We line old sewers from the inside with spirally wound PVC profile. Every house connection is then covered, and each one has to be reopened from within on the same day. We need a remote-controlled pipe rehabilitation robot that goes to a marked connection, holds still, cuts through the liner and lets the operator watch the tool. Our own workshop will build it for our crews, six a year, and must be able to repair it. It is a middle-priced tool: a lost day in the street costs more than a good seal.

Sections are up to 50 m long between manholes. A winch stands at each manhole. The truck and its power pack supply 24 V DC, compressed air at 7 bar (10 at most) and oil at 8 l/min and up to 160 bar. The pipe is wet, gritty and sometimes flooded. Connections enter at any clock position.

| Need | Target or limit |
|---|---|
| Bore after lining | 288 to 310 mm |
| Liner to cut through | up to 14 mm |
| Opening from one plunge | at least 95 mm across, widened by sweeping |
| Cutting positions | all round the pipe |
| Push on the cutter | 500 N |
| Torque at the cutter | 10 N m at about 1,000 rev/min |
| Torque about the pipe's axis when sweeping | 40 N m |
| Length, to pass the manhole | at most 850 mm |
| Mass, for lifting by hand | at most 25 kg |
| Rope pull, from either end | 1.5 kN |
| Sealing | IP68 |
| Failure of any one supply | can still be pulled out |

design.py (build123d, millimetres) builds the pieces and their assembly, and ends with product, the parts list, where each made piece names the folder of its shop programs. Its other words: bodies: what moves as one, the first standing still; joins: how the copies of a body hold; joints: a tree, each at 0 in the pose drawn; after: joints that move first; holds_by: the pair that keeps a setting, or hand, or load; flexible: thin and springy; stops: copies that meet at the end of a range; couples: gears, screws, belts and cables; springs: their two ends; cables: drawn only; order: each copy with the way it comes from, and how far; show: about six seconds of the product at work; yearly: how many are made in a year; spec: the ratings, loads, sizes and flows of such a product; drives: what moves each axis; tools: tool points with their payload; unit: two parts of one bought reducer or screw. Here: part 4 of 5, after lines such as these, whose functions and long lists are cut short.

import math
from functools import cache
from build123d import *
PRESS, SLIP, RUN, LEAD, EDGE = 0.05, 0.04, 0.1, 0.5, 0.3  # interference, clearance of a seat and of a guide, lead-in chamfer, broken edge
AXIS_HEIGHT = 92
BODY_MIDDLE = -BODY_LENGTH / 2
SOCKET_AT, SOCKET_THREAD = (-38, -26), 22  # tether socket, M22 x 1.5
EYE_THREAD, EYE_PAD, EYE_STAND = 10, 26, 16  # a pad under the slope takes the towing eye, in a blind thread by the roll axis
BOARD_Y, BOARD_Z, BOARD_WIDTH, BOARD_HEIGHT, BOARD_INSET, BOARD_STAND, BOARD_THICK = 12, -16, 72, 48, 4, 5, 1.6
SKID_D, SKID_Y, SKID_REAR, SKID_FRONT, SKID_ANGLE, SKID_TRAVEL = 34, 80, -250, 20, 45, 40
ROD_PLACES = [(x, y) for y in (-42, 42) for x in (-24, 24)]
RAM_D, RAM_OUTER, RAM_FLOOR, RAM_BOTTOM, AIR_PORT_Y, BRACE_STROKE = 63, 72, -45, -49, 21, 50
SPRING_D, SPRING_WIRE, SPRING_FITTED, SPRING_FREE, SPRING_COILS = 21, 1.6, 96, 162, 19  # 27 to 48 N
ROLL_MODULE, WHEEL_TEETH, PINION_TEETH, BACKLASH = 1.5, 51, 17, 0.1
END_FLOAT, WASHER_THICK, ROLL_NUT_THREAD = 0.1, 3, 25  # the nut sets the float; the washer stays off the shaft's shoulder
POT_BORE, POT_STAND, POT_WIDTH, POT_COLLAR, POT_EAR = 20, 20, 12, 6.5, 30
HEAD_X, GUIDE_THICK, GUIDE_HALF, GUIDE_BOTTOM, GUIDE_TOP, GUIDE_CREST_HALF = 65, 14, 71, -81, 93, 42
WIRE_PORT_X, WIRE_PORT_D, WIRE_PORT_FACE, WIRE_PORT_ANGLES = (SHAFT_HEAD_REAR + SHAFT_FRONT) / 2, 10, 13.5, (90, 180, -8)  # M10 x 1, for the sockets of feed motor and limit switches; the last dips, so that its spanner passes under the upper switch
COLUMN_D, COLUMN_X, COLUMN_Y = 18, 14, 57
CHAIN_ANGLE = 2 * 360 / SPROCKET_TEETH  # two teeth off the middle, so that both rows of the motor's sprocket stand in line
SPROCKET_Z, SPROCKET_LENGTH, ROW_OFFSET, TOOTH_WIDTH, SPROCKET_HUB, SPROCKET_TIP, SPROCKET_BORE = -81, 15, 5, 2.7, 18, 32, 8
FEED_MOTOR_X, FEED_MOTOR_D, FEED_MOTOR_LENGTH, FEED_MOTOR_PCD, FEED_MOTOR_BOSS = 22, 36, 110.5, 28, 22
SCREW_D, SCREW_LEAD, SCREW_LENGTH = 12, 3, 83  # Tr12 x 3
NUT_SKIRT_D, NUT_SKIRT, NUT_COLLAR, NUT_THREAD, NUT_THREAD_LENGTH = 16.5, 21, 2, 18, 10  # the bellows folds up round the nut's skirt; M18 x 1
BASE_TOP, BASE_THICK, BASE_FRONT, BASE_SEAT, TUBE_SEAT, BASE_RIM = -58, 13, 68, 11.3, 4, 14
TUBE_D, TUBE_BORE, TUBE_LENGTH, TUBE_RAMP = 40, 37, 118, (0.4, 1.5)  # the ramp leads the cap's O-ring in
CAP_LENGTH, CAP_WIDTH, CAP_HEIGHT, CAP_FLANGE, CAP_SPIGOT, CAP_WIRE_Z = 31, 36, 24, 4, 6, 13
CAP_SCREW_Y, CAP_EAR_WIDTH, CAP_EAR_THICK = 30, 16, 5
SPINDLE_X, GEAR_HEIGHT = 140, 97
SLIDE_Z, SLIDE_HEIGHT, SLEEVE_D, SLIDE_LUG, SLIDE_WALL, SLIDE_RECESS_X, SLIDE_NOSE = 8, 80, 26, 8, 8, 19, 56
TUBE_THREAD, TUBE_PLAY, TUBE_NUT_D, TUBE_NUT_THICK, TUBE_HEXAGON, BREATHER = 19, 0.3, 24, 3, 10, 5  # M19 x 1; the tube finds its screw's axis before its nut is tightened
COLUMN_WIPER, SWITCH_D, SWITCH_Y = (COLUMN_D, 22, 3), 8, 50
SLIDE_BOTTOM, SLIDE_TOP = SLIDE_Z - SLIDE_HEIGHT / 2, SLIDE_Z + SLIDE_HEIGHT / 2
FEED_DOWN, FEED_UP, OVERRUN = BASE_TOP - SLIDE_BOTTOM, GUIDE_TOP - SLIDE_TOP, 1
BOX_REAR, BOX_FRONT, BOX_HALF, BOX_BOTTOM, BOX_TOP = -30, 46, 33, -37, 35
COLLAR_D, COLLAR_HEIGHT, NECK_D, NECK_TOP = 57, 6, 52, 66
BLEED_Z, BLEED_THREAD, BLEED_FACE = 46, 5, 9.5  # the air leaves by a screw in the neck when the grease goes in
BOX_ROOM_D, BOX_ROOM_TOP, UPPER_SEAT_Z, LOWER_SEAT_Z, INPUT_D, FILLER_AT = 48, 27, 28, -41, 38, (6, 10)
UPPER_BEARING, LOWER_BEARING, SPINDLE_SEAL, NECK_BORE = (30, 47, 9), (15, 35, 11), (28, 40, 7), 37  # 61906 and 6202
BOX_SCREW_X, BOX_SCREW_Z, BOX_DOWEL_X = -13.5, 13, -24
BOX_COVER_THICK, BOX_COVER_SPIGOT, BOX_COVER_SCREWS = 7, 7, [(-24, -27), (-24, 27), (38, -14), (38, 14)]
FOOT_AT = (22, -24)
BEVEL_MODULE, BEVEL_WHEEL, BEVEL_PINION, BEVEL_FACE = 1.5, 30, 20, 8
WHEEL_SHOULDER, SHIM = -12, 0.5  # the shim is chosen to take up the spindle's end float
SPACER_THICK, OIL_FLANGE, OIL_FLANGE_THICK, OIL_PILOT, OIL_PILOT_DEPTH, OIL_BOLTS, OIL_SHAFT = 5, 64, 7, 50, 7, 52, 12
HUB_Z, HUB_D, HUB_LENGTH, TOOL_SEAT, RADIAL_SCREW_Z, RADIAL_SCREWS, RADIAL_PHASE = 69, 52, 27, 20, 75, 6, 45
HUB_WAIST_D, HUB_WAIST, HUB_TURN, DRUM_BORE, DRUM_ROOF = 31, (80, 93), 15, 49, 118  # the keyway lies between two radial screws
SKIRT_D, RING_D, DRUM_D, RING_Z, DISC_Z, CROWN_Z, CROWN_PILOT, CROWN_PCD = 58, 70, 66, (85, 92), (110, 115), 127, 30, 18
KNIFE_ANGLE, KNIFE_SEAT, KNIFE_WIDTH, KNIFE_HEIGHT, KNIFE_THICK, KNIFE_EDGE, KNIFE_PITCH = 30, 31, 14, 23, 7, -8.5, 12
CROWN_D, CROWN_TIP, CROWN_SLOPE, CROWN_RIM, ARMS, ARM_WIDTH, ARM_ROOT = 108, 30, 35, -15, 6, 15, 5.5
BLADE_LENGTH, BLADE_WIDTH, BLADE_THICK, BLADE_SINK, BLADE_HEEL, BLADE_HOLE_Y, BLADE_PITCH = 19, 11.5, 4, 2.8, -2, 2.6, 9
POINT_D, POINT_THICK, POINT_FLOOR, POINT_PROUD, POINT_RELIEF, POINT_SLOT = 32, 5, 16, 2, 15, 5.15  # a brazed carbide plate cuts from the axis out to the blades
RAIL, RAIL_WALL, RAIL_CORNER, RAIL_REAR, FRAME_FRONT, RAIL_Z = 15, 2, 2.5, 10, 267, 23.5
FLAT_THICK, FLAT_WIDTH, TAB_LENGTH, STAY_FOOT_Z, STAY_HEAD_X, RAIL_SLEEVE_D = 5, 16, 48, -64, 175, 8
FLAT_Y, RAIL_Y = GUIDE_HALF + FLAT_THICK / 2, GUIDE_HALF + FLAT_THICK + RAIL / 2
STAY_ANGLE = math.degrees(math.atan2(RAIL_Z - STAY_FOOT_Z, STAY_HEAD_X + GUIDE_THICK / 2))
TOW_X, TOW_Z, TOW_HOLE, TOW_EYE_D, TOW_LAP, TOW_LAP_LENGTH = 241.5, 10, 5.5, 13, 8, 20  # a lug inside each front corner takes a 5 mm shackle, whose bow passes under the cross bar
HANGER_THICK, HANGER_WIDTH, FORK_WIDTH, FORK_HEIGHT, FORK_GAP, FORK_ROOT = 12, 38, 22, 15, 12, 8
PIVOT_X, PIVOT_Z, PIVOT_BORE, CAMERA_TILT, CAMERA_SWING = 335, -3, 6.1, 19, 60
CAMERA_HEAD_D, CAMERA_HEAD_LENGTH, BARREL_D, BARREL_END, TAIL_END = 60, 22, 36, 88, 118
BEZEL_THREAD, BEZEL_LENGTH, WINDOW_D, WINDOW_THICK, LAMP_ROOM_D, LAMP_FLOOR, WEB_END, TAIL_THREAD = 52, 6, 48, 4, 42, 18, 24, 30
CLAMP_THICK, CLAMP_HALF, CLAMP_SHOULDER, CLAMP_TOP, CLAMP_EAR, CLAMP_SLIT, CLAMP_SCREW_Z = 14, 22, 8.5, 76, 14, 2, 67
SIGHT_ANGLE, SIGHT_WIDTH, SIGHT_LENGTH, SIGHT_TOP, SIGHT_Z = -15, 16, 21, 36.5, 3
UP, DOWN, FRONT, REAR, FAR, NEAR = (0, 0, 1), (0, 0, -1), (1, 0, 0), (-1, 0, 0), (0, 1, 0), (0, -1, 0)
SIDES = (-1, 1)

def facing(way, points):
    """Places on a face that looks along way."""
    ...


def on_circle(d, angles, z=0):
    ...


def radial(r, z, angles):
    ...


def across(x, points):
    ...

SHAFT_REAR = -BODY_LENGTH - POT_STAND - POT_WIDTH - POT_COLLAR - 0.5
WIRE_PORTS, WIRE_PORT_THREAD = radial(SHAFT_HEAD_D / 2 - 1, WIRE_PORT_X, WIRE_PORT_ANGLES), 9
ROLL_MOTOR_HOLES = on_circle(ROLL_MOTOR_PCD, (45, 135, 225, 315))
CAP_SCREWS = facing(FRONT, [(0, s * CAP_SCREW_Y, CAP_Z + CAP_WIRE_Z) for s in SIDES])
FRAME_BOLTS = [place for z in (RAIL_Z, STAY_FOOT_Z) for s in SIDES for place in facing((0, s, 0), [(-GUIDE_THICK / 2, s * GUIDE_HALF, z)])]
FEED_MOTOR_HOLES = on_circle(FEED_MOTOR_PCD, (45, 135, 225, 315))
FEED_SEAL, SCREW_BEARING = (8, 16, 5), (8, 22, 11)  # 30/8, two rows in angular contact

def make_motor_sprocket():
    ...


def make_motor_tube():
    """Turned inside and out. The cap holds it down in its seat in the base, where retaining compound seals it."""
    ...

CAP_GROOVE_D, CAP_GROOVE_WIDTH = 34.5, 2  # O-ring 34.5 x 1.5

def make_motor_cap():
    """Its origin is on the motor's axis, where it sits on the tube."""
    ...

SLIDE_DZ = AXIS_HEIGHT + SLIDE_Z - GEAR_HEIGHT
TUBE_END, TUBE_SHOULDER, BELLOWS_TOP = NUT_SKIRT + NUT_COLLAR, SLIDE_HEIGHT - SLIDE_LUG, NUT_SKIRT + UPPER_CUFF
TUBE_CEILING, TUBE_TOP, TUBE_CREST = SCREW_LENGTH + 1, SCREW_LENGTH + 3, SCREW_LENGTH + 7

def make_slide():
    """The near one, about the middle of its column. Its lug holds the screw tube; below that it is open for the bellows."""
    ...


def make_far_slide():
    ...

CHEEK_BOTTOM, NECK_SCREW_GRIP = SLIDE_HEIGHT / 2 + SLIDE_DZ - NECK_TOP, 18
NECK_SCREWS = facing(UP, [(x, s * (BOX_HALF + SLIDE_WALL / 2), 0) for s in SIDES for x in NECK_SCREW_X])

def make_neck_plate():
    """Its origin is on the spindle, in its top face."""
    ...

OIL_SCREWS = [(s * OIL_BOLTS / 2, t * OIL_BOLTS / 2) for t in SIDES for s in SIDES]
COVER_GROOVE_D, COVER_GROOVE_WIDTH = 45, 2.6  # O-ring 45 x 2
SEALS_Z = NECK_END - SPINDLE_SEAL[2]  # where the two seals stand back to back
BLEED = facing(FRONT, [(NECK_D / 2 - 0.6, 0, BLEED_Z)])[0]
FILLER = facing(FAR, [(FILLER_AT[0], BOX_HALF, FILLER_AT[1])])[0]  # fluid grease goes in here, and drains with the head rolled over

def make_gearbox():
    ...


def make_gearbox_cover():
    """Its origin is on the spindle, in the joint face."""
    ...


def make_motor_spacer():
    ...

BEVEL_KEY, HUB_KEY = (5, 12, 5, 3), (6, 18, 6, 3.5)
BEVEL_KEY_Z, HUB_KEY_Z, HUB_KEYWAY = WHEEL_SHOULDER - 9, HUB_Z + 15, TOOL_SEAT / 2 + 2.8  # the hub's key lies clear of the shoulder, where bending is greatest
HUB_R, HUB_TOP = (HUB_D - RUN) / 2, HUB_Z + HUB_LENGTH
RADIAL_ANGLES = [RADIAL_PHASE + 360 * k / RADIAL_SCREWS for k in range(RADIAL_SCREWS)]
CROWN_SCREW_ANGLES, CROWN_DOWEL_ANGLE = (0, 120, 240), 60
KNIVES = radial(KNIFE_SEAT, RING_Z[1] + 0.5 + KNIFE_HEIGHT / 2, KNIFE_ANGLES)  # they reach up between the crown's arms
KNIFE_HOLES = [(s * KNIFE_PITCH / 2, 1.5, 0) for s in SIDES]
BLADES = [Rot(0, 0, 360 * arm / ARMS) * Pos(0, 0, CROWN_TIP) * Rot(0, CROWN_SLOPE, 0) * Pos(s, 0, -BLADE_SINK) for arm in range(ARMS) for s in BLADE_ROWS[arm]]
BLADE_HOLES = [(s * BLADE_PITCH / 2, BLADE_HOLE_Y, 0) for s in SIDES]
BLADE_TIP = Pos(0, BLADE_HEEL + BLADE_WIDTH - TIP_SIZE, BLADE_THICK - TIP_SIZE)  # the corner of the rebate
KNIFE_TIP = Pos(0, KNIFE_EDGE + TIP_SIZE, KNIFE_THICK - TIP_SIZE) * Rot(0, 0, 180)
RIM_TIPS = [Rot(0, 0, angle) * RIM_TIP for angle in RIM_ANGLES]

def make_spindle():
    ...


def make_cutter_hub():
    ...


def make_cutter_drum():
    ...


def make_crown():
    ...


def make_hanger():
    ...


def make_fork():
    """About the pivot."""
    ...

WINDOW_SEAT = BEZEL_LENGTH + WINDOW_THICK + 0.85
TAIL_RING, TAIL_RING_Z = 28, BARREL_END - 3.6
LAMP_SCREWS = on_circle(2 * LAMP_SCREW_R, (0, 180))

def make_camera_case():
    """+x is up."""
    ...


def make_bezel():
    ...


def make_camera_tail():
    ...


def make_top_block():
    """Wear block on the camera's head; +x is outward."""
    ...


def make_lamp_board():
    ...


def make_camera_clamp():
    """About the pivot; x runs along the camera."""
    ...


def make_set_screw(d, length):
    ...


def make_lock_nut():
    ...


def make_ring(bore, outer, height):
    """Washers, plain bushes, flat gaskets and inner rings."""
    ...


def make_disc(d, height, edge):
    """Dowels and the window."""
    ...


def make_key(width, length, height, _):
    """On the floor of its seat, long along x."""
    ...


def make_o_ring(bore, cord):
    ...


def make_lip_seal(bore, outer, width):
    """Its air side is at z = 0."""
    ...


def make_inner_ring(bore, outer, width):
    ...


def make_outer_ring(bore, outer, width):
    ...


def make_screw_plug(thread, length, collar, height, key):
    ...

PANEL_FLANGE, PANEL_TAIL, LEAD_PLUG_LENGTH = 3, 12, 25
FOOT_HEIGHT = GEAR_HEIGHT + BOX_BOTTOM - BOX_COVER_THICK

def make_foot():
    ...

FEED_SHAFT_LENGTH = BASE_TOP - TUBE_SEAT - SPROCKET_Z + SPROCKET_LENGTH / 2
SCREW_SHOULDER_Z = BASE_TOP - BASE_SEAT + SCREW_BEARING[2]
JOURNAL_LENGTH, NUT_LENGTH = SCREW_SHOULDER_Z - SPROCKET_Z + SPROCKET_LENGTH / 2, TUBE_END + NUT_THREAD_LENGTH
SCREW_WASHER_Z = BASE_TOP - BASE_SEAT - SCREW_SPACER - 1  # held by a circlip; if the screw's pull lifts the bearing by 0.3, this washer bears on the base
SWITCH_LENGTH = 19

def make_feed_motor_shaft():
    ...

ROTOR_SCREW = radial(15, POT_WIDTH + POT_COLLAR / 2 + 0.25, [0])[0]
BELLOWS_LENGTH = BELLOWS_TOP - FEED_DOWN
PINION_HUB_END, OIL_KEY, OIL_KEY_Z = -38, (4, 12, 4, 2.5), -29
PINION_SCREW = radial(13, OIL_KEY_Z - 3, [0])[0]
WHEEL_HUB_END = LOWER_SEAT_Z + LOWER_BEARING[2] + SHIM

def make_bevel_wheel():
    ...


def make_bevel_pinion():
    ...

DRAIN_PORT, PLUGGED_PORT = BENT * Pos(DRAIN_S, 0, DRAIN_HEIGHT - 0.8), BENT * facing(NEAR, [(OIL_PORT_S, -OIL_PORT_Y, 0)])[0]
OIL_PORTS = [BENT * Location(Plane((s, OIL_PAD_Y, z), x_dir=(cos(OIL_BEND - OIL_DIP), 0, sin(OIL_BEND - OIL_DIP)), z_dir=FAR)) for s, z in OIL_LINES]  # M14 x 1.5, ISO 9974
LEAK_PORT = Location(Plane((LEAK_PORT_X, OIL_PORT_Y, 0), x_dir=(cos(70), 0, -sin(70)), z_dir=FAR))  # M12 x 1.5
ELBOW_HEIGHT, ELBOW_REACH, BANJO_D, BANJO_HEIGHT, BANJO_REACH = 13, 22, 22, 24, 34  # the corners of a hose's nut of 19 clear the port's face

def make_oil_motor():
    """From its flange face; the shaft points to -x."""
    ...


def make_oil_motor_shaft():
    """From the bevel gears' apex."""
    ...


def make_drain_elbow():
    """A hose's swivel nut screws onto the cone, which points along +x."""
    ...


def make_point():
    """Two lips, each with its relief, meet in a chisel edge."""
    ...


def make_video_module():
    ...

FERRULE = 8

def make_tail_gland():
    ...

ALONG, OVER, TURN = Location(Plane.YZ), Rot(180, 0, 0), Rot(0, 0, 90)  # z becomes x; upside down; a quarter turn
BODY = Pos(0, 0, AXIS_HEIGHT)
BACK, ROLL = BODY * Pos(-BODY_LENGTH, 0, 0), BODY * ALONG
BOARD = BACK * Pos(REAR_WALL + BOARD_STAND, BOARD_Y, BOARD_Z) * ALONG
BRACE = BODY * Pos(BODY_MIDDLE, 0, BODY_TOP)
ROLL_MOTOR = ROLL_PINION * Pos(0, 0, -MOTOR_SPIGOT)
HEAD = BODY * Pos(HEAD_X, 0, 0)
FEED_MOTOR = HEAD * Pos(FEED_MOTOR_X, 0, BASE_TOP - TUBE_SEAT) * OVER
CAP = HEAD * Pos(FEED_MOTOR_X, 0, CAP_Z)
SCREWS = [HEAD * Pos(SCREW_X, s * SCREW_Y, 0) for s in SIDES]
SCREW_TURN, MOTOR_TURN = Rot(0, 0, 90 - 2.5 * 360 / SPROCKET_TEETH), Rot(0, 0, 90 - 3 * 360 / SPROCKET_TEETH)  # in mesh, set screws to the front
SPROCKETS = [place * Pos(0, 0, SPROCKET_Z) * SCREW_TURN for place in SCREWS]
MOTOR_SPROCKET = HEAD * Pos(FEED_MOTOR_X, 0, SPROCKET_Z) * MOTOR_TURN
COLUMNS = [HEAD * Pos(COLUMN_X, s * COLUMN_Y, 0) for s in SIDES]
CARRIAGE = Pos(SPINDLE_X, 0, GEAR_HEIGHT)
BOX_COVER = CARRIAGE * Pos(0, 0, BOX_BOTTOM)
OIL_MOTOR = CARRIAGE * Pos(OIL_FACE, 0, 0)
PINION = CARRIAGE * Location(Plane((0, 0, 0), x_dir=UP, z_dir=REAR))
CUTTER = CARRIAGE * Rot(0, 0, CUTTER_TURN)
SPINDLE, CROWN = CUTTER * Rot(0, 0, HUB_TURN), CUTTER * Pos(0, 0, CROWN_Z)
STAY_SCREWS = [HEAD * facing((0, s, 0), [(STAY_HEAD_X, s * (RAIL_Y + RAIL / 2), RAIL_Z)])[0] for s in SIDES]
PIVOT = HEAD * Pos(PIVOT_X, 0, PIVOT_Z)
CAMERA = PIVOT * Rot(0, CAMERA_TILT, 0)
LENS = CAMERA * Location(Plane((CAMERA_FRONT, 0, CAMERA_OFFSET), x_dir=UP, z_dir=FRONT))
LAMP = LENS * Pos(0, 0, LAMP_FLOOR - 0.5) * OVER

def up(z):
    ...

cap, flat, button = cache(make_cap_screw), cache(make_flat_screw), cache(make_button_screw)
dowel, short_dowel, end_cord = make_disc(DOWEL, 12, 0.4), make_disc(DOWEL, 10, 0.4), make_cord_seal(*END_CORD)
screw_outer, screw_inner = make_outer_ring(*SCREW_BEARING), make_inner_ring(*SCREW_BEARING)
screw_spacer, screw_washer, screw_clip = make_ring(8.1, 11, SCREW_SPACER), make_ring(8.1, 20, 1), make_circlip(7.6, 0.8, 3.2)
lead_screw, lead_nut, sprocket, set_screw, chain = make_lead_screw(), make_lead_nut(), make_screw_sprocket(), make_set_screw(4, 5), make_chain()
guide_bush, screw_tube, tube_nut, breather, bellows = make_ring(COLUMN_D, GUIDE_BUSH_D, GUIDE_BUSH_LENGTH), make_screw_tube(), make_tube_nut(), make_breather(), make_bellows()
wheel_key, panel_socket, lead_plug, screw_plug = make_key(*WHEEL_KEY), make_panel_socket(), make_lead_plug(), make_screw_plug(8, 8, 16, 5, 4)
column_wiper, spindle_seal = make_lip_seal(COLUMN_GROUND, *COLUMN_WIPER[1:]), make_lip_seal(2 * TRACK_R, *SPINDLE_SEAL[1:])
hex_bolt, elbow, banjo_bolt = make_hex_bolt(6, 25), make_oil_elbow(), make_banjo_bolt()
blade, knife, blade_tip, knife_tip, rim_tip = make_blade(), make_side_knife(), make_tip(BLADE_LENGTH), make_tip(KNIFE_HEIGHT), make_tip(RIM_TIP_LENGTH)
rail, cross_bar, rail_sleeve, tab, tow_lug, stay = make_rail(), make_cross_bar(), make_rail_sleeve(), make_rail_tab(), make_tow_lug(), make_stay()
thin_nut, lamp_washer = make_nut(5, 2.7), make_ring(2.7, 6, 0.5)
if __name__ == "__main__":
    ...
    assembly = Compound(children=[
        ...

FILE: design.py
        *[FEED_MOTOR * Pos(at) * up(BASE_THICK - TUBE_SEAT) * flat(3, 14) for at in FEED_MOTOR_HOLES],  # Feed motor screw
        HEAD * Pos(FEED_MOTOR_X, 0, BASE_TOP - BASE_THICK + FEED_SEAL[2]) * OVER * make_lip_seal(*FEED_SEAL),  # Feed seal-1
        CAP * up(-TUBE_LENGTH) * make_motor_tube(),  # Motor tube-1
        CAP * make_motor_cap(),  # Motor cap-1
        CAP * up(-CAP_SPIGOT / 2) * make_o_ring(CAP_GROOVE_D, 1.5),  # Cap ring-1
        *[HEAD * place * up(CAP_EAR_THICK) * cap(5, 16) for place in CAP_SCREWS],  # Cap screw
        MOTOR_SPROCKET * up(FEED_SHAFT_LENGTH - SPROCKET_LENGTH / 2) * OVER * make_feed_motor_shaft(),  # Feed motor shaft-1
        MOTOR_SPROCKET * make_motor_sprocket(),  # Motor sprocket-1
        *[place * up(BASE_TOP - BASE_SEAT) * screw_outer for place in SCREWS],  # Screw bearing
        *[place * up(BASE_TOP - BASE_SEAT) * screw_inner for place in SCREWS],  # Screw bearing ring
        *[place * up(SCREW_SHOULDER_Z) * SCREW_TURN * lead_screw for place in SCREWS],  # Lead screw
        *[place * up(SCREW_WASHER_Z + 1) * screw_spacer for place in SCREWS],  # Screw spacer
        *[place * up(SCREW_WASHER_Z) * screw_washer for place in SCREWS],  # Screw washer
        *[place * up(SCREW_WASHER_Z - 0.85) * screw_clip for place in SCREWS],  # Screw circlip
        *[place * sprocket for place in (SPROCKETS[0] * OVER, SPROCKETS[1])],  # Screw sprocket
        *[place * radial(SPROCKET_BORE / 2 + 4, 0, [0])[0] * set_screw for place in (*SPROCKETS, MOTOR_SPROCKET)],  # Set screw
        *[HEAD * Pos(FEED_MOTOR_X, 0, SPROCKET_Z - s * ROW_OFFSET) * Rot(0, 0, s * CHAIN_ANGLE) * chain for s in SIDES],  # Chain
        *[place * up(BASE_TOP) * bellows for place in SCREWS],  # Bellows

        COLUMNS[0] * up(SLIDE_Z) * make_slide(),  # Slide-1
        COLUMNS[1] * up(SLIDE_Z) * make_far_slide(),  # Far slide-1
        *[place * up(SLIDE_Z) * turn * up(COLUMN_WIPER[2] + LEAD - SLIDE_HEIGHT / 2) * guide_bush for place in COLUMNS for turn in (Pos(), OVER)],  # Guide bush
        *[place * up(SLIDE_Z) * turn * up(SLIDE_HEIGHT / 2 - COLUMN_WIPER[2]) * column_wiper for place in COLUMNS for turn in (OVER, Pos())],  # Column wiper
        *[place * up(SLIDE_BOTTOM) * screw_tube for place in SCREWS],  # Screw tube
        *[place * up(SLIDE_BOTTOM) * lead_nut for place in SCREWS],  # Lead nut
        *[place * up(SLIDE_TOP) * tube_nut for place in SCREWS],  # Tube nut
        *[place * up(SLIDE_BOTTOM + TUBE_CREST) * breather for place in SCREWS],  # Breather
        CARRIAGE * make_gearbox(),  # Gearbox-1
        *[CARRIAGE * place * up(-7.5) * dowel for s in SIDES for place in facing((0, s, 0), [(BOX_DOWEL_X, s * BOX_HALF, SLIDE_DZ)])],  # Slide dowel
        *[CARRIAGE * place * cap(6, 14) for s in SIDES for place in facing((0, s, 0), [(BOX_SCREW_X, s * (BOX_HALF + SLIDE_WALL), SLIDE_DZ + t * BOX_SCREW_Z) for t in SIDES])],  # Slide screw
        CARRIAGE * up(NECK_TOP) * make_neck_plate(),  # Neck plate-1
        *[CARRIAGE * place * up(NECK_TOP + CHEEK_BOTTOM + NECK_SCREW_GRIP) * cap(4, 25) for place in NECK_SCREWS],  # Neck screw
        *[CARRIAGE * up(SEALS_Z) * turn * spindle_seal for turn in (Pos(), OVER)],  # Spindle seal
        CARRIAGE * FILLER * screw_plug,  # Filler plug-1
        CARRIAGE * BLEED * cap(BLEED_THREAD, 6),  # Bleed screw-1
        CARRIAGE * up(UPPER_SEAT_Z) * make_outer_ring(*UPPER_BEARING),  # Upper bearing-1
        CARRIAGE * up(LOWER_SEAT_Z) * make_outer_ring(*LOWER_BEARING),  # Lower bearing-1
        BOX_COVER * make_gearbox_cover(),  # Gearbox cover-1
        BOX_COVER * up(BOX_COVER_SPIGOT / 2) * make_o_ring(COVER_GROOVE_D, 2),  # Cover ring-1
        *[BOX_COVER * Pos(*at, -BOX_COVER_THICK) * OVER * flat(5, 16) for at in BOX_COVER_SCREWS],  # Gearbox screw
        Pos(SPINDLE_X, 0, 0) * Pos(FOOT_AT) * make_foot(),  # Foot-1
        BOX_COVER * Pos(*FOOT_AT, -BOX_COVER_THICK) * OVER * thin_nut,  # Foot nut-1
        CARRIAGE * Pos(BOX_FRONT - COVER_GROOVE_WIDTH / 2, 0, 0) * ALONG * make_o_ring(OIL_PILOT, 2),  # Motor ring-1
        CARRIAGE * Pos(BOX_FRONT, 0, 0) * ALONG * make_motor_spacer(),  # Motor spacer-1
        OIL_MOTOR * make_oil_motor(),  # Oil motor-1
        *[OIL_MOTOR * place * hex_bolt for place in facing(FRONT, across(OIL_FLANGE_THICK, OIL_SCREWS[:2]))],  # Oil motor bolt
        *[OIL_MOTOR * place * cap(6, 25) for place in facing(FRONT, across(OIL_FLANGE_THICK, OIL_SCREWS[2:]))],  # Oil motor screw
        OIL_MOTOR * DRAIN_PORT * make_set_screw(10, 8),  # Drain plug-1
        OIL_MOTOR * PLUGGED_PORT * make_screw_plug(14, 12, 19, 3, 6),  # Port plug-1
        *[OIL_MOTOR * place * elbow for place in OIL_PORTS],  # Oil elbow
        *[OIL_MOTOR * place * up(BANJO_HEIGHT) * banjo_bolt for place in OIL_PORTS],  # Banjo bolt
        OIL_MOTOR * LEAK_PORT * make_drain_elbow(),  # Drain elbow-1
        PINION * make_oil_motor_shaft(),  # Oil motor shaft-1
        PINION * radial(OIL_SHAFT / 2 - OIL_KEY[3], OIL_KEY_Z, [0])[0] * make_key(*OIL_KEY),  # Motor key-1
        PINION * make_bevel_pinion(),  # Bevel pinion-1
        PINION * PINION_SCREW * up(-0.5) * set_screw,  # Pinion screw-1

        SPINDLE * make_spindle(),  # Spindle-1
        SPINDLE * up(UPPER_SEAT_Z) * make_inner_ring(*UPPER_BEARING),  # Upper bearing ring-1
        SPINDLE * up(LOWER_SEAT_Z) * make_inner_ring(*LOWER_BEARING),  # Lower bearing ring-1
        SPINDLE * radial(LOWER_BEARING[0] / 2 - BEVEL_KEY[3], BEVEL_KEY_Z, [0])[0] * make_key(*BEVEL_KEY),  # Bevel key-1
        SPINDLE * make_bevel_wheel(),  # Bevel wheel-1
        SPINDLE * up(WHEEL_HUB_END - SHIM) * make_ring(15.05, 21, SHIM),  # Spindle shim-1
        SPINDLE * radial(TOOL_SEAT / 2 - HUB_KEY[3], HUB_KEY_Z, [0])[0] * make_key(*HUB_KEY),  # Hub key-1
        SPINDLE * make_cutter_hub(),  # Cutter hub-1
        SPINDLE * up(HUB_TOP) * make_ring(8.4, 28, 4),  # Hub washer-1
        SPINDLE * up(HUB_TOP + 4) * cap(8, 16),  # Hub screw-1
        CUTTER * make_cutter_drum(),  # Cutter drum-1
        *[CUTTER * place * button(5, 10) for place in radial(SKIRT_D / 2, RADIAL_SCREW_Z, RADIAL_ANGLES)],  # Drum screw
        *[CUTTER * place * knife for place in KNIVES],  # Side knife
        *[CUTTER * place * KNIFE_TIP * knife_tip for place in KNIVES],  # Knife tip
        *[CUTTER * place * Pos(at) * up(KNIFE_THICK) * flat(3, 12) for place in KNIVES for at in KNIFE_HOLES],  # Knife screw
        CUTTER * Pos(on_circle(CROWN_PCD, [CROWN_DOWEL_ANGLE], CROWN_Z - 6)[0]) * dowel,  # Crown dowel-1
        CROWN * make_crown(),  # Crown-1
        CROWN * make_point(),  # Point-1
        *[CROWN * place * rim_tip for place in RIM_TIPS],  # Rim tip
        *[CUTTER * place * cap(5, 16) for place in facing(DOWN, on_circle(CROWN_PCD, CROWN_SCREW_ANGLES, DRUM_ROOF))],  # Crown screw
        *[CROWN * place * blade for place in BLADES],  # Blade
        *[CROWN * place * BLADE_TIP * blade_tip for place in BLADES],  # Blade tip
        *[CROWN * place * Pos(at) * up(BLADE_THICK) * flat(3, 8) for place in BLADES for at in BLADE_HOLES],  # Blade screw

        *[HEAD * Pos(RAIL_REAR, s * RAIL_Y, RAIL_Z) * turn * rail for s, turn in zip(SIDES, (Pos(), OVER))],  # Rail
        *[HEAD * Pos(FRAME_FRONT - RAIL / 2, 0, RAIL_Z) * turn * TURN * cross_bar for turn in (OVER, Pos())],  # Cross bar
        *[HEAD * Pos(-GUIDE_THICK / 2, s * FLAT_Y, RAIL_Z) * Rot(90, 0, 0) * tab for s in SIDES],  # Rail tab
        *[HEAD * Pos(TOW_X, s * FLAT_Y, TOW_Z) * Rot(90, 0, 0) * tow_lug for s in SIDES],  # Tow lug
        HEAD * Pos(FRAME_FRONT, 0, PIVOT_Z) * ALONG * make_hanger(),  # Hanger-1
        PIVOT * make_fork(),  # Fork-1
        *[HEAD * Pos(-GUIDE_THICK / 2, s * FLAT_Y, STAY_FOOT_Z) * Rot(90, 0, STAY_ANGLE) * stay for s in SIDES],  # Stay
        *[HEAD * place * up(FLAT_THICK) * cap(6, 16) for place in FRAME_BOLTS],  # Frame screw
        *[place * up(RAIL_WALL - RAIL) * rail_sleeve for place in STAY_SCREWS],  # Rail sleeve
        *[place * cap(5, 25) for place in STAY_SCREWS],  # Stay screw
        *[place * up(-RAIL - FLAT_THICK) * OVER * thin_nut for place in STAY_SCREWS],  # Stay nut
        PIVOT * facing(FAR, [(0, FORK_WIDTH / 2, 0)])[0] * cap(6, 30),  # Pivot bolt-1
        PIVOT * facing(NEAR, [(0, -FORK_WIDTH / 2, 0)])[0] * make_lock_nut(),  # Pivot nut-1

        CAMERA * make_camera_clamp(),  # Camera clamp-1
        CAMERA * facing(NEAR, [(0, -CLAMP_EAR, CLAMP_SCREW_Z)])[0] * cap(5, 25),  # Camera screw-1
        LENS * make_camera_case(),  # Camera case-1
        LENS * make_video_module(),  # Video module-1
        *[LENS * Pos(at) * up(LAMP_FLOOR - 0.5) * lamp_washer for at in LAMP_SCREWS],  # Lamp washer
        LAMP * make_lamp_board(),  # Lamp board-1
        *[LAMP * Pos(at) * up(BOARD_THICK) * cap(2.5, 5) for at in LAMP_SCREWS],  # Lamp screw
        LENS * up(WINDOW_SEAT - 1) * make_ring(LAMP_ROOM_D, WINDOW_D, 1),  # Window gasket-1
        LENS * up(BEZEL_LENGTH) * make_disc(WINDOW_D, WINDOW_THICK, 0.3),  # Window-1
        LENS * make_bezel(),  # Bezel-1
        LENS * make_camera_tail(),  # Camera tail-1
        LENS * up(TAIL_RING_Z) * make_o_ring(TAIL_RING, 2),  # Tail ring-1
        LENS * up(TAIL_END) * make_tail_gland(),  # Tail gland-1
        LENS * Rot(0, 0, SIGHT_ANGLE) * make_top_block(),  # Top block-1
        LENS * radial(SIGHT_TOP, SIGHT_Z, [SIGHT_ANGLE])[0] * button(3, 10),  # Top block screw-1
    ])


# ---- The product
def every(name, count, first=1):
    return [f"{name}-{k}" for k in range(first, count + 1)]


def one(*names):
    return [f"{name}-1" for name in names]


def put(copies, way=None, travel=40, **more):
    return {"put": copies, **({"from": list(way), "travel": travel} if way else {}), **more}


def group(name, *steps):
    return {"group": name, "steps": list(steps)}


def where(place, *point):
    return [round(v, 2) for v in (place * Pos(*point)).position]


def way_of(place, way=UP):
    return [round(v, 4) for v in (place * Pos(way)).position - place.position]


def each(name, places, travel, way=UP):
    """One step a copy, each along its own axis."""
    return [put([f"{name}-{k}"], way_of(place, way), travel) for k, place in enumerate(places, 1)]


def both_sides(name, count, travel=40):
    return [put(every(name, count // 2), NEAR, travel), put(every(name, count, count // 2 + 1), FAR, travel)]


def thread(male, d, pitch, start, end, at=(0, 0)):
    return {"male": male, "d": d, "pitch": pitch, "from": [at[0], at[1], start], "to": [at[0], at[1], end]}


def port(place, d, pitch, depth):
    return {"male": False, "d": d, "pitch": pitch, "from": where(place, 0, 0, 0), "to": where(place, 0, 0, -depth)}


def made(material, finish, *names):
    return {name: {"folder": name.lower().replace(" ", "_"), "material": material, "finish": finish} for name in names}


def standard(size, finish, *names):
    return {name: {"bought": size, "finish": finish} for name in names}


def bought(what, material, finish, grams, *threads):
    return {"bought": what, "material": material, "finish": finish, "grams": grams, **({"threads": list(threads)} if threads else {})}


def cable(d, finish, *points):
    return {"d": d, "finish": finish, "through": [[body, list(at), list(way)] for body, at, way in points]}


ALUMINIUM, STAINLESS, TEMPERED, MILD = "aluminium 6061-T6", "stainless steel 304", "alloy steel 42CrMo4", "mild steel S235"
BRIGHT, DARK, STEEL, BLACK, RUBBER = "aluminium", "#57525c anodised aluminium", "stainless steel", "blackened stainless steel", "black rubber"
ROLL_GEAR_MOTOR = "planetary gear motor 42 mm, 24 V, 10 rpm, 15 N m, 1.5 A, with holding brake, encoder and long shaft"
FEED_GEAR_MOTOR = "planetary gear motor 36 mm, 24 V, 110 rpm, 1.5 N m, 1 A, with encoder and long shaft"
PISTON_MOTOR = "bent-axis hydraulic piston motor, 5 cm3, 160 bar, with two case drain ports"
LEAD_SCREW_SET, BEVEL_PAIR = "lead screw Tr12 x 3 with bronze nut, end and nut machined to order", "straight bevel gear pair, module 1.5, 20 and 30 teeth, hardened"
ANGULAR_BEARING = "double-row angular contact ball bearing 30/8-2RS, 8 x 22 x 11, stainless, sealed, C0 2.6 kN"
THIN_BEARING = "deep groove ball bearing 61906, 30 x 47 x 9, open, C 7.3 kN, C0 4.5 kN"
POTENTIOMETER = "hollow-shaft potentiometer 10 k, 360 degrees, bore 20"
FEED_RATIO, SLIDES = 360 / SCREW_LEAD, ("Slide-1", "Far slide-1")

# Sockets on the terminal board: JST series, ways, and their middle. Only the two limit switches, whose pins are alike, have the same plug.
PLUGS = {"power": ("XH", 9, -14, 18), "signals": ("PH", 6, -18, -19), "roll motor": ("XH", 8, 15, 18), "feed motor": ("XH", 6, 22, 8),
         "lower switch": ("XH", 3, 8, -18), "upper switch": ("XH", 3, 21, -18), "angle": ("PH", 3, 28, -9)}
SHAFT_LEADS = {"feed motor": (3, 0, 3.5), "lower switch": (2, -3.5, -1), "upper switch": (2, 3.5, -1)}  # diameter; y and z in the roll shaft's bore


def plug(name):
    return ("body", where(BOARD, *PLUGS[name][2:], 8), REAR)


def plug_end(k):
    """Where a lead of the head enters its plug."""
    place = ROLL * WIRE_PORTS[k]
    return ("head", where(place, 0, 0, PANEL_FLANGE + LEAD_PLUG_LENGTH), way_of(place, DOWN))

def through_shaft(place, name):
    """From a socket in the shaft's head along the bore to the board; its contacts are snapped into their plug once they are through."""
    d, y, z = SHAFT_LEADS[name]
    return cable(d, "grey rubber", ("head", where(ROLL * place, 0, 0, -PANEL_TAIL), way_of(ROLL * place, DOWN)), ("head", where(BODY, WIRE_PORT_X - 10, y, z), REAR), ("body", where(BODY, SHAFT_REAR, y, z), REAR), plug(name))


BEND_RELIEF = [("camera", where(LENS, 0, 0, TAIL_END + FERRULE), way_of(LENS)), ("camera", (488, 0, 93), (0.8, 0, -0.6))]

product = {
    "name": "Sewer lateral cutter robot",
    "yearly": 6,
    "pieces": {
        **made(ALUMINIUM, BRIGHT, "Body", "Gear case", "Rear housing", "Top cover", "Motor plate", "Hose bracket", "Shoe carrier", "Top bar", "Side bar", "Camera clamp", "Top block"),
        **made(ALUMINIUM, DARK, "Ram cylinder", "Ram piston", "Guide plate", "Column lug", "Slotted lug", "Screw base", "Motor tube", "Motor cap", "Slide", "Far slide", "Neck plate", "Gearbox", "Gearbox cover", "Motor spacer"),
        **made(ALUMINIUM, "#5e5860 anodised aluminium", "Rail", "Cross bar", "Rail tab", "Tow lug", "Hanger", "Fork", "Stay"),
        **made("aluminium 5052-H32", BRIGHT, "Near plate", "Far plate"),
        **made("HDPE", "#1d6b5c plastic", "Skid"),
        **made(STAINLESS, STEEL, "Slot bar", "Long sleeve", "Short sleeve", "Guide rod", "Rail sleeve"),
        **made("stainless steel 420", STEEL, "Roll shaft"),
        **made(STAINLESS, STEEL, "Return spring"),
        **made("phosphor bronze", "#4a4238 bronze", "Rod bush"),
        **made("steel C45", "steel", "Motor sprocket", "Screw sprocket"),
        **made("case-hardening steel 16MnCr5", "steel", "Roll wheel", "Roll pinion"),
        **made("stainless steel 420", "#8d8790 steel", "Spindle"),
        **made("hardened shaft steel", "#8d8790 steel", "Column"),
        **made(TEMPERED, "#8d8790 steel", "Cutter hub", "Cutter drum", "Crown"),
        **made(TEMPERED, "#a9a4a2 steel", "Blade", "Side knife"),
        **made("FR4", "green", "Terminal board", "Lamp board"),
        "Camera case": {"folder": "camera_case", "material": ALUMINIUM, "finish": BRIGHT,
                        "threads": [thread(False, BEZEL_THREAD, 1, 0, BEZEL_LENGTH - 1), thread(False, TAIL_THREAD, 1, BARREL_END - 12, BARREL_END - 6)]},
        "Screw tube": {"folder": "screw_tube", "material": ALUMINIUM, "finish": "#8d8790 anodised aluminium", "threads": [thread(True, TUBE_THREAD, 1, TUBE_TOP, SLIDE_HEIGHT - 3)]},
        "Bezel": {"folder": "bezel", "material": ALUMINIUM, "finish": BRIGHT, "threads": [thread(True, BEZEL_THREAD, 1, 0, BEZEL_LENGTH)]},
        "Camera tail": {"folder": "camera_tail", "material": ALUMINIUM, "finish": BRIGHT, "threads": [thread(True, TAIL_THREAD, 1, BARREL_END - 12, TAIL_RING_Z - 1.4)]},

        **standard("ISO4762 M2.5x5", STEEL, "Lamp screw"),
        **standard("ISO4762 M4x25", BLACK, "Neck screw"),
        **standard("ISO4762 M4x35", STEEL, "Bracket screw"),
        **standard("ISO4762 M5x12", STEEL, "Cover screw"),
        **standard("ISO4762 M5x16", STEEL, "Crown screw"),
        **standard("ISO4762 M5x16", BLACK, "Cap screw"),
        **standard("ISO4762 M5x20", STEEL, "Top bar screw"),
        **standard("ISO4762 M5x25", BLACK, "Stay screw"),
        **standard("ISO4762 M5x25", STEEL, "Camera screw"),
        **standard("ISO4762 M5x30", STEEL, "Case screw", "Rear screw"),
        **standard("ISO4762 M6x16", BLACK, "Head screw", "Frame screw"),
        **standard("ISO4762 M6x14", STEEL, "Slide screw"),
        **standard("ISO4762 M6x20", STEEL, "Side bar screw"),
        **standard("ISO4762 M6x20", BLACK, "Base screw"),
        **standard("ISO4762 M6x25", BLACK, "Oil motor screw"),
        **standard("ISO4762 M6x30", STEEL, "Short clamp screw", "Pivot bolt"),
        **standard("ISO4762 M6x40", STEEL, "Long clamp screw"),
        **standard("ISO4762 M8x16", BLACK, "Hub screw"),
        **standard("ISO10642 M3x8", BLACK, "Blade screw"),
        **standard("ISO10642 M3x12", BLACK, "Knife screw"),
        **standard("ISO10642 M4x20", STEEL, "Roll motor screw"),
        **standard("ISO10642 M5x12", STEEL, "Motor plate screw"),
        **standard("ISO10642 M5x16", STEEL, "Gearbox screw"),
        **standard("ISO10642 M5x16", BLACK, "Lug screw"),
        **standard("ISO10642 M6x16", STEEL, "Rod screw"),
        **standard("ISO10642 M8x16", STEEL, "Piston screw"),
        **standard("ISO7380 M3x5", STEEL, "Board screw"),
        **standard("ISO7380 M3x6", STEEL, "Pot screw"),
        **standard("ISO7380 M3x10", BLACK, "Top block screw"),
        **standard("ISO7380 M5x10", STEEL, "Drum screw"),
        **standard("ISO7380 M6x16", STEEL, "Column screw"),
        **standard("ISO4017 M6x25", STEEL, "Oil motor bolt"),
        **standard("ISO4026 M4x5", BLACK, "Set screw", "Pinion screw", "Rotor screw"),
        **standard("ISO7040 M6", STEEL, "Pivot nut"),
        **standard("ISO4035 M5", STEEL, "Foot nut"),
        **standard("ISO4035 M5", BLACK, "Stay nut"),
        **standard("ISO4035 M8x1", STEEL, "Switch nut"),
        **standard("NYLON M2.5", "white plastic", "Lamp washer"),
        **standard("ISO2338 4x12", STEEL, "End dowel", "Base dowel", "Slide dowel", "Crown dowel"),
        **standard("ISO2338 6x12", STEEL, "Head dowel"),
        **standard("ISO2338 4x10", STEEL, "Lug dowel"),
        **standard("BEARING 6202", "steel", "Lower bearing", "Lower bearing ring"),
        **standard("ORING 12x1.5", RUBBER, "Rod ring"),
        **standard("ORING 21.5x1.5", RUBBER, "Pilot ring"),
        **standard("ORING 28x2", RUBBER, "Tail ring"),
        **standard("ORING 34.5x1.5", RUBBER, "Cap ring"),
        **standard("ORING 45x2", RUBBER, "Cover ring"),
        **standard("ORING 50x2", RUBBER, "Motor ring"),

        "Skid pin": bought("slotted spring pin ISO 8752 5 x 30", "stainless spring steel 301", BLACK, 2.8),
        "Stop pin": bought("slotted spring pin ISO 8752 5 x 6", "stainless spring steel 301", STEEL, 0.6),
        "Upper bearing": bought(THIN_BEARING, "bearing steel 100Cr6", "steel", 31),
        "Upper bearing ring": bought(THIN_BEARING, "bearing steel 100Cr6", "steel", 18),
        "Screw bearing": bought(ANGULAR_BEARING, "stainless steel 420", STEEL, 14),
        "Screw bearing ring": bought(ANGULAR_BEARING, "stainless steel 420", STEEL, 6),
        "Roll bush": bought("flanged sintered bush 30 x 38 x 20, flange 46 x 4", "sintered bronze SINT-A50, oil-soaked", "bronze", 70),
        "Guide bush": bought("wrapped composite bush 18 x 20 x 20", "bronze strip with PTFE lining", "bronze", 9),
        "Pinion bush": bought("wrapped composite bush 20 x 23 x 10", "bronze strip with PTFE lining", "bronze", 8),
        "Thrust washer": bought("hardened thrust washer 25 x 42 x 3", "bearing steel 100Cr6", "steel", 21),
        "Screw spacer": bought("spacer ring 8 x 11 x 2", "stainless steel A2", STEEL, 0.7),
        "Screw washer": bought("thrust washer 8 x 20 x 1", "phosphor bronze", "bronze", 2.3),
        "Spindle shim": bought("shim ring 15 x 21 x 0.5, steel, DIN 988", "steel", "steel", 0.7),
        "Feed motor screw": bought("countersunk sealing screw M3 x 14 with an O-ring under its head", "stainless steel A2", STEEL, 0.9, thread(True, 3, 0.5, -2, -14)),
        "Case plug": bought("button head sealing screw M3 x 6 with an O-ring under its head", "stainless steel A2", STEEL, 0.5, thread(True, 3, 0.5, 0, -6)),
        "Bleed screw": bought("socket head sealing screw M5 x 6 with an O-ring under its head", "stainless steel A2", BLACK, 2.7, thread(True, BLEED_THREAD, 0.8, 0, -6)),
        "Breather": bought("sintered vent plug M5, pores 20 um", "stainless steel 316", STEEL, 0.8, thread(True, BREATHER, 0.8, 0, -4)),
        "Tube nut": bought("slotted round nut M19 x 1, 24 wide, 3 thick", "stainless steel A2", BLACK, 3.7, thread(False, TUBE_THREAD, 1, 0, TUBE_NUT_THICK)),
        "Bellows": bought("moulded screw bellows 17.5 x 25, cuffs 23.4 and 20.4, closed 24, free 105, nbr", "rubber NBR", RUBBER, 5),
        "Point": bought("carbide drill plate for brazing, 32 x 5, ground to 110 degrees", "tungsten carbide", "#a9a4a2 steel", 22),
        "Blade tip": bought("carbide strip for brazing, K20, 19 x 3 x 3, ground to 75 degrees", "tungsten carbide", "#a9a4a2 steel", 2.2),
        "Knife tip": bought("carbide strip for brazing, K20, 23 x 3 x 3, ground to 75 degrees", "tungsten carbide", "#a9a4a2 steel", 2.6),
        "Rim tip": bought("carbide strip for brazing, K20, 8 x 3 x 3, ground to 75 degrees", "tungsten carbide", "#a9a4a2 steel", 0.9),
        "Hub washer": bought("shaft end washer 8.4 x 28 x 4", "stainless steel A2", STEEL, 18),
        "Roll nut": bought("self-locking shaft nut KM5, M25 x 1.5", "steel", "steel", 30, thread(False, ROLL_NUT_THREAD, 1.5, 0, 7)),
        "Wheel key": bought("parallel key DIN6885 A 8 x 7 x 18", "steel C45", "steel", 7.2),
        "Pinion key": bought("parallel key DIN6885 A 4 x 4 x 32", "steel C45", "steel", 3.9),
        "Motor key": bought("parallel key DIN6885 A 4 x 4 x 12", "steel C45", "steel", 1.4),
        "Bevel key": bought("parallel key DIN6885 A 5 x 5 x 12", "steel C45", "steel", 2.1),
        "Hub key": bought("parallel key DIN6885 A 6 x 6 x 18", "steel C45", "steel", 4.7),
        "Screw circlip": {**bought("shaft circlip DIN 471 8 x 0.8, groove 7.6 x 0.9", "stainless spring steel 301", STEEL, 0.24), "flexible": True},
        "Roll seal": bought("rotary shaft seal 40 x 52 x 6, type A, nbr, stainless spring", "rubber NBR", RUBBER, 12),  # back to back: one keeps the grease in, the other the water out
        "Spindle seal": bought("rotary shaft seal 28 x 40 x 7, type A, nbr, stainless spring", "rubber NBR", RUBBER, 10),  # back to back as well, with grease between them
        "Feed seal": bought("rotary shaft seal 8 x 16 x 5, type A, nbr, stainless spring", "rubber NBR", RUBBER, 2),
        "Piston seal": bought("pneumatic piston seal, O-ring 58 x 3, nbr", "rubber NBR", RUBBER, 1.7),
        "Wiper": bought("rod wiper 63 x 71 x 4, metal-cased, nbr", "rubber NBR", RUBBER, 10),
        "Column wiper": bought("rod wiper 18 x 22 x 3, metal-cased, nbr", "rubber NBR", RUBBER, 1),
        "Rod wiper": bought("rod wiper 12 x 16 x 3, metal-cased, nbr", "rubber NBR", RUBBER, 0.7),
        "End cord": bought("O-ring 129 x 2.5, nbr", "rubber NBR", RUBBER, 2.5),
        "Top cord": bought("O-ring 128 x 2.5, nbr", "rubber NBR", RUBBER, 2.5),
        "Window gasket": bought("flat gasket 42 x 48 x 1, nbr", "rubber NBR", RUBBER, 0.5),
        "Cap wire seal": bought("stepped cable grommet 12.5 / 9 x 23, bore 3, nbr", "rubber NBR", RUBBER, 2.6),
        "Board standoff": bought("male-female hexagon standoff M3 x 5 + 6", "brass", "brass", 1.2, thread(True, 3, 0.5, 0, -6), thread(False, 3, 0.5, BOARD_STAND, 1)),
        "Pot standoff": bought("male-female hexagon standoff M3 x 20 + 6", "brass", "brass", 4.4, thread(True, 3, 0.5, 0, -6), thread(False, 3, 0.5, POT_STAND, POT_STAND - 6)),
        **{f"{name} socket": bought(f"circular connector M8, {poles} poles, 1.5 A, front mount M10 x 1 with O-ring and potted leads, IP68", "brass", "nickel", 6,
                                    thread(True, WIRE_PORT_D, 1, 0, -7), thread(False, 8, 1, PANEL_FLANGE, -4)) for name, poles in (("Motor", 6), ("Switch", 3))},
        **{f"{name} plug": bought(f"moulded cable plug M8, {poles} poles, 1.5 A, hexagon coupling screw 9, IP68", "brass and TPU", "black plastic", 5, thread(True, 8, 1, 0, -6)) for name, poles in (("Motor", 6), ("Switch", 3))},
        "Tail gland": bought("crimped cable gland M10 x 1 with rubber grommet, cable 6 mm, IP68", "stainless steel 316", STEEL, 10, thread(True, 10, 1, 0, -12)),
        "Air fitting": bought("push-in pneumatic fitting M5, 6 mm tube, straight, 10 bar", "brass", "nickel", 11, thread(True, 5, 0.8, 0, -4)),
        "Air elbow": bought("push-in pneumatic swivel elbow M5, long, 6 mm tube, 10 bar", "brass", "nickel", 12, thread(True, 5, 0.8, 0, -4)),
        "Air coupling": bought("pneumatic quick coupling plug M8 x 1, 10 bar", "brass", "nickel", 17, thread(True, 8, 1, 0, -7)),
        "Oil elbow": bought("hydraulic banjo 14 with sealing rings and ball swivel, 24 degree cone M16 x 1.5, 250 bar", "stainless steel 316", STEEL, 58),
        "Banjo bolt": bought("hollow screw M14 x 1.5, 250 bar", "stainless steel 316", STEEL, 43, thread(True, 14, 1.5, -BANJO_HEIGHT + 2, -BANJO_HEIGHT - 11)),
        "Drain elbow": bought("adjustable hydraulic elbow M12 x 1.5 with O-ring, 24 degree cone, 315 bar", "stainless steel 316", STEEL, 32, thread(True, 12, 1.5, 0, -10)),
        "Drain plug": bought("taper screw plug DIN906 M10x1, steel, hexagon socket 5", MILD, "#e8c414 paint", 3.9, thread(True, 10, 1, 0, -8)),
        "Port plug": bought("screw plug M14 x 1.5 with captive seal, steel, hexagon socket 6, 400 bar", MILD, "#dd9a12 paint", 18, thread(True, 14, 1.5, 0, -12)),
        **{name: bought("screw plug M8 x 1 with captive seal", "stainless steel A2", BLACK, 10, thread(True, 8, 1, 0, -8)) for name in ("Test plug", "Filler plug")},
        "Towing eye": bought("eye bolt DIN580 M10, 230 kg, stainless A2", "stainless steel A2", STEEL, 93, thread(True, EYE_THREAD, 1.5, 0, -17)),
        "Foot": bought("levelling foot M5 x 55, base 12", "stainless steel A2", STEEL, 11, thread(True, 5, 0.8, FOOT_HEIGHT + 6, FOOT_HEIGHT - 10)),
        "Tether socket": bought("subsea connector, 19 poles, 60 V, 5 A, bulkhead M22 x 1.5, IP68", "anodised aluminium and neoprene", "black plastic", 110, thread(True, SOCKET_THREAD, 1.5, 0, -9)),
        "Roll motor": bought(ROLL_GEAR_MOTOR, "steel and zinc", "zinc steel", 1020, *[thread(False, 4, 0.7, 0, -9, at) for at in ROLL_MOTOR_HOLES]),
        "Roll motor shaft": bought(ROLL_GEAR_MOTOR, "steel C45", "steel", 42),
        "Feed motor": bought(FEED_GEAR_MOTOR, "steel and zinc", "zinc steel", 409, *[thread(False, 3, 0.5, 0, -7, at) for at in FEED_MOTOR_HOLES]),
        "Feed motor shaft": bought(FEED_GEAR_MOTOR, "stainless steel 420", STEEL, 16),
        "Oil motor": bought(PISTON_MOTOR, "ductile iron", "#96908f steel", 2250, port(DRAIN_PORT, 10, 1, 10), port(LEAK_PORT, 12, 1.5, 12), *[port(place, 14, 1.5, 14) for place in (PLUGGED_PORT, *OIL_PORTS)]),
        "Oil motor shaft": bought(PISTON_MOTOR, TEMPERED, "steel", 53),
        "Angle sensor": bought(POTENTIOMETER, "PBT-GF30", "black plastic", 18),
        "Angle sensor rotor": bought(POTENTIOMETER, "brass", "brass", 39, port(ROTOR_SCREW, 4, 0.7, 5)),
        "Limit switch": bought("inductive proximity switch M8 x 1, 24 V PNP, range 2 mm on all metals (factor 1), IP68", "stainless steel 316", STEEL, 7, thread(True, SWITCH_D, 1, 0, SWITCH_LENGTH)),
        "Lead screw": bought(LEAD_SCREW_SET, "stainless steel 316", STEEL, 78),
        "Lead nut": bought(LEAD_SCREW_SET, "bronze", "bronze", 32, thread(True, NUT_THREAD, 1, TUBE_END, NUT_LENGTH)),
        "Chain": bought("roller chain 05B-1, simplex, 26 pitches, riveted endless, stainless", "stainless steel 304", "#a9a4a2 steel", 38),
        "Bevel wheel": bought(BEVEL_PAIR, "case-hardening steel 16MnCr5", "steel", 120),
        "Bevel pinion": bought(BEVEL_PAIR, "case-hardening steel 16MnCr5", "steel", 70, port(PINION_SCREW, 4, 0.7, 5.2)),
        "Video module": bought("colour video camera module 12 V 1 W with lens, M12 x 0.5", "plastic and glass", "black plastic", 16, thread(True, 12, 0.5, WINDOW_SEAT + 3, WEB_END)),
        "Window": bought("toughened sight glass 48 x 4", "glass", "clear", 18),
    },
    "bodies": {
        "skids": one("Near plate", "Far plate"),
        "body": [*one("Body", "Roll motor", "Motor plate", "Gear case", "Pot standoff", "Angle sensor", "Pot screw", "Rear housing", "Terminal board", "Tether socket", "Towing eye", "Hose bracket", "Air coupling", "Air fitting",
                      "Top cord", "Top cover", "Test plug", "Ram cylinder", "Wiper"),
                 *[copy for name in ("Roll bush", "Motor plate screw", "Roll seal", "Case plug", "End cord", "Bracket screw", "Pinion bush") for copy in every(name, 2)],
                 *[copy for name in ("Roll motor screw", "End dowel", "Case screw", "Rear screw", "Board standoff", "Board screw", "Cover screw", "Rod bush", "Rod ring", "Rod wiper", "Return spring") for copy in every(name, 4)]],
        "shoe": [*one("Ram piston", "Piston seal", "Shoe carrier", "Piston screw", "Air elbow", "Top bar", "Side bar"), *every("Guide rod", 4), *every("Top bar screw", 4), *every("Rod screw", 2), *every("Side bar screw", 2)],
        "roll rotor": one("Roll motor shaft", "Pinion key", "Roll pinion"),
        "head": [*one("Roll shaft", "Roll wheel", "Thrust washer", "Roll nut", "Angle sensor rotor", "Rotor screw", "Pilot ring", "Motor socket", "Motor plug", "Head dowel", "Guide plate", "Cap wire seal", "Screw base", "Feed motor", "Feed seal",
                      "Motor tube", "Motor cap", "Cap ring", "Hanger", "Fork", "Pivot bolt", "Pivot nut"),
                 *[copy for name in ("Wheel key", "Switch socket", "Switch plug", "Base dowel", "Limit switch", "Switch nut", "Column", "Column lug", "Slotted lug", "Cap screw", "Screw bearing", "Chain", "Bellows",
                                     "Rail", "Cross bar", "Rail sleeve", "Rail tab", "Tow lug", "Stay", "Stay screw", "Stay nut") for copy in every(name, 2)],
                 *[copy for name in ("Head screw", "Lug screw", "Column screw", "Base screw", "Feed motor screw", "Frame screw") for copy in every(name, 4)], *every("Lug dowel", 8)],
        "feed rotor": ["Feed motor shaft-1", "Motor sprocket-1", "Set screw-3"],
        **{body: [f"{name}-{k}" for name in ("Lead screw", "Screw bearing ring", "Screw spacer", "Screw washer", "Screw circlip", "Screw sprocket", "Set screw")] for k, body in enumerate(("near screw", "far screw"), 1)},
        "carriage": [*one("Slide", "Far slide", "Gearbox", "Neck plate", "Filler plug", "Bleed screw", "Upper bearing", "Lower bearing", "Gearbox cover", "Cover ring", "Foot", "Foot nut", "Motor ring", "Motor spacer", "Oil motor", "Drain plug", "Port plug", "Drain elbow"),
                     *[copy for name in ("Screw tube", "Lead nut", "Tube nut", "Breather", "Slide dowel", "Spindle seal", "Oil motor bolt", "Oil motor screw", "Oil elbow", "Banjo bolt") for copy in every(name, 2)],
                     *[copy for name in ("Guide bush", "Column wiper", "Slide screw", "Neck screw", "Gearbox screw") for copy in every(name, 4)]],
        "oil rotor": one("Oil motor shaft", "Motor key", "Bevel pinion", "Pinion screw"),
        "cutter": [*one("Spindle", "Upper bearing ring", "Lower bearing ring", "Bevel key", "Bevel wheel", "Spindle shim", "Hub key", "Cutter hub", "Hub washer", "Hub screw", "Cutter drum", "Crown dowel", "Crown", "Point"),
                   *every("Drum screw", RADIAL_SCREWS), *every("Side knife", 2), *every("Knife tip", 2), *every("Rim tip", 2), *every("Knife screw", 4), *every("Crown screw", 3),
                   *every("Blade", len(BLADES)), *every("Blade tip", len(BLADES)), *every("Blade screw", 2 * len(BLADES))],
        "camera": [*one("Camera clamp", "Camera screw", "Camera case", "Video module", "Lamp board", "Window gasket", "Window", "Bezel", "Camera tail", "Tail ring", "Tail gland", "Top block", "Top block screw"),
                   *every("Lamp washer", 2), *every("Lamp screw", 2)],
    },
    "joins": [
        *[[pin, plate, "press"] for pin, plate in zip(every("Skid pin", 6), 3 * ["Near plate-1"] + 3 * ["Far plate-1"])],
        *[[pin, plate, "press"] for pin, plate in zip(every("Stop pin", 2), one("Near plate", "Far plate"))],
        *[[copy, "Body-1", "press"] for copy in every("Roll bush", 2) + every("End dowel", 4)],
        *[[copy, "Gear case-1", "press"] for copy in ["Pinion bush-2", *every("Roll seal", 2)]],
        *[[copy, "Top cover-1", "press"] for copy in ["Ram cylinder-1", *every("Rod bush", 4)]],
        *[[wiper, bush, "press"] for wiper, bush in zip(every("Rod wiper", 4), every("Rod bush", 4))],
        ["Head dowel-1", "Roll shaft-1", "press"],
        *[[copy, "Guide plate-1", "press"] for copy in every("Lug dowel", 8) + every("Base dowel", 2)],
        *[[copy, "Screw base-1", "press"] for copy in ["Feed seal-1", *every("Screw bearing", 2)]],
        *[[f"{name}-{k}", SLIDES[k > 2], "press"] for name in ("Guide bush", "Column wiper") for k in range(1, 5)],
        *[[copy, "Gearbox-1", "press"] for copy in every("Spindle seal", 2) + every("Slide dowel", 2)],
        # The carbide is silver-brazed with a torch, not in a furnace
        *[[tip, "Crown-1", "solder"] for tip in ["Point-1", *every("Rim tip", 2)]], *[[f"Blade tip-{k}", f"Blade-{k}", "solder"] for k in range(1, len(BLADES) + 1)], *[[f"Knife tip-{k}", f"Side knife-{k}", "solder"] for k in (1, 2)],
        ["Pinion bush-1", "Motor plate-1", "press"], ["Wiper-1", "Ram cylinder-1", "press"], ["Cap wire seal-1", "Guide plate-1", "press"], ["Lower bearing-1", "Gearbox cover-1", "press"], ["Upper bearing ring-1", "Spindle-1", "press"],
        ["Crown dowel-1", "Cutter drum-1", "press"], ["Motor tube-1", "Screw base-1", "glue"], ["Upper bearing-1", "Gearbox-1", "glue"], ["Camera clamp-1", "Camera case-1", "clamp"],
        *[[f"Rail-{k}", other, "weld"] for k in (1, 2) for other in (f"Cross bar-{k}", f"Rail tab-{k}", f"Tow lug-{k}")],
        *[["Hanger-1", bar, "weld"] for bar in every("Cross bar", 2)], ["Fork-1", "Hanger-1", "weld"],
    ],
    "joints": [
        {"name": "height", "type": "slide", "on": "skids", "moves": "body", "at": [BODY_MIDDLE, 0, AXIS_HEIGHT], "axis": UP, "range": [0, SKID_TRAVEL], "holds_by": ["Slot bar-1", "Body-1"]},
        {"name": "brace", "type": "slide", "on": "body", "moves": "shoe", "at": where(BRACE, 0, 0, 0), "axis": UP, "range": [0, BRACE_STROKE]},
        {"name": "roll", "type": "hinge", "on": "body", "moves": "head", "at": where(BODY, 0, 0, 0), "axis": FRONT, "range": [-180, 180], "after": {"height": SKID_TRAVEL}},
        {"name": "roll rotor", "type": "hinge", "on": "body", "moves": "roll rotor", "at": where(ROLL_MOTOR, 0, 0, 0), "axis": FRONT},
        {"name": "feed", "type": "slide", "on": "head", "moves": "carriage", "at": where(HEAD, COLUMN_X, 0, 0), "axis": UP, "range": [FEED_DOWN, FEED_UP], "after": {"height": SKID_TRAVEL}},
        {"name": "near screw", "type": "hinge", "on": "head", "moves": "near screw", "at": where(SCREWS[0], 0, 0, BASE_TOP), "axis": UP},
        {"name": "far screw", "type": "hinge", "on": "head", "moves": "far screw", "at": where(SCREWS[1], 0, 0, BASE_TOP), "axis": UP},
        {"name": "feed rotor", "type": "hinge", "on": "head", "moves": "feed rotor", "at": where(FEED_MOTOR, 0, 0, 0), "axis": UP},
        {"name": "spindle", "type": "hinge", "on": "carriage", "moves": "cutter", "at": where(CARRIAGE, 0, 0, 0), "axis": UP},
        {"name": "oil rotor", "type": "hinge", "on": "carriage", "moves": "oil rotor", "at": where(OIL_MOTOR, 0, 0, 0), "axis": FRONT},
        {"name": "tilt", "type": "hinge", "on": "head", "moves": "camera", "at": where(PIVOT, 0, 0, 0), "axis": FAR, "range": [0, CAMERA_SWING], "holds_by": ["Fork-1", "Camera clamp-1"], "after": {"height": SKID_TRAVEL}},
    ],
    "stops": [
        {"joint": "height", "at": 0, "between": ["Body-1", "Stop pin-1"]},
        {"joint": "height", "at": SKID_TRAVEL, "between": ["Body-1", "Stop pin-1"]},
        {"joint": "brace", "at": 0, "between": ["Ram piston-1", "Ram cylinder-1"]},
        {"joint": "brace", "at": BRACE_STROKE, "between": ["Guide rod-1", "Rod bush-1"]},
        {"joint": "feed", "at": FEED_DOWN, "between": ["Slide-1", "Screw base-1"]},
        {"joint": "feed", "at": FEED_UP, "between": ["Slide-1", "Column lug-2"]},
        {"joint": "tilt", "at": 0, "between": ["Camera case-1", "Hanger-1"]},
        {"joint": "tilt", "at": CAMERA_SWING, "between": ["Camera clamp-1", "Fork-1"]},
    ],
    "couples": [
        {"follows": "roll rotor", "drive": "roll", "ratio": -WHEEL_TEETH / PINION_TEETH, "between": ["Roll pinion-1", "Roll wheel-1"]},
        {"follows": "near screw", "drive": "feed", "ratio": -FEED_RATIO, "between": ["Lead screw-1", "Lead nut-1"], "unit": True},
        {"follows": "feed rotor", "drive": "near screw", "between": ["Motor sprocket-1", "Screw sprocket-1"], "belt": "Chain-1"},
        {"follows": "far screw", "drive": "feed rotor", "between": ["Screw sprocket-2", "Motor sprocket-1"], "belt": "Chain-2"},  # it shares the feed force through its own nut
        {"follows": "oil rotor", "drive": "spindle", "ratio": BEVEL_WHEEL / BEVEL_PINION, "between": ["Bevel pinion-1", "Bevel wheel-1"]},
    ],
    "springs": [
        *[{"copy": f"Return spring-{k}", "from": ["body", where(BRACE, *at, 0)], "to": ["shoe", where(BRACE, *at, -SPRING_FITTED)]} for k, at in enumerate(ROD_PLACES, 1)],
        *[{"copy": f"Bellows-{k}", "from": ["head", where(place, 0, 0, BASE_TOP)], "to": ["carriage", where(place, 0, 0, BASE_TOP + BELLOWS_LENGTH)]} for k, place in enumerate(SCREWS, 1)],
    ],
    "drives": [
        # A bore of 288 takes a skid height of 24 and a stroke of 33, one of 310 takes 37 and 44.
        # The head outweighs the skids' noses by 4 N m, and by 6 with its hoses; on the bench the foot props it. In the pipe the shoe is the third runner: towed with the cutter parked,
        # it slides on the crown at 2 bar, 300 N, and holds 43 N m against 21 from weight, hoses and the ropes' pull. Without air the robot is hauled out by the rear rope, whose pull lifts the head.
        {"joint": "brace", "by": ["Ram cylinder-1", "Ram piston-1"], "rated": 1880, "peak": 2800, "speed": 15},
        {"joint": "roll", "by": ["Roll motor-1", "Roll motor shaft-1"], "rated": 40, "peak": 60, "speed": 20, "brake": True},  # 15 and 22.5 N m at the pinion
        {"joint": "feed", "by": ["Feed motor-1", "Feed motor shaft-1"], "rated": 500, "peak": 850, "speed": 5},  # 1 and 1.5 N m; the screws lock themselves
        {"joint": "spindle", "by": ["Oil motor-1", "Oil motor shaft-1"], "rated": 10, "peak": 16, "speed": 6000},  # 100 and 160 bar across the motor, 8 l/min
    ],
    "tools": [{"on": "Point-1", "at": where(CROWN, 0, 0, CROWN_TIP + POINT_PROUD), "payload_kg": 0}],
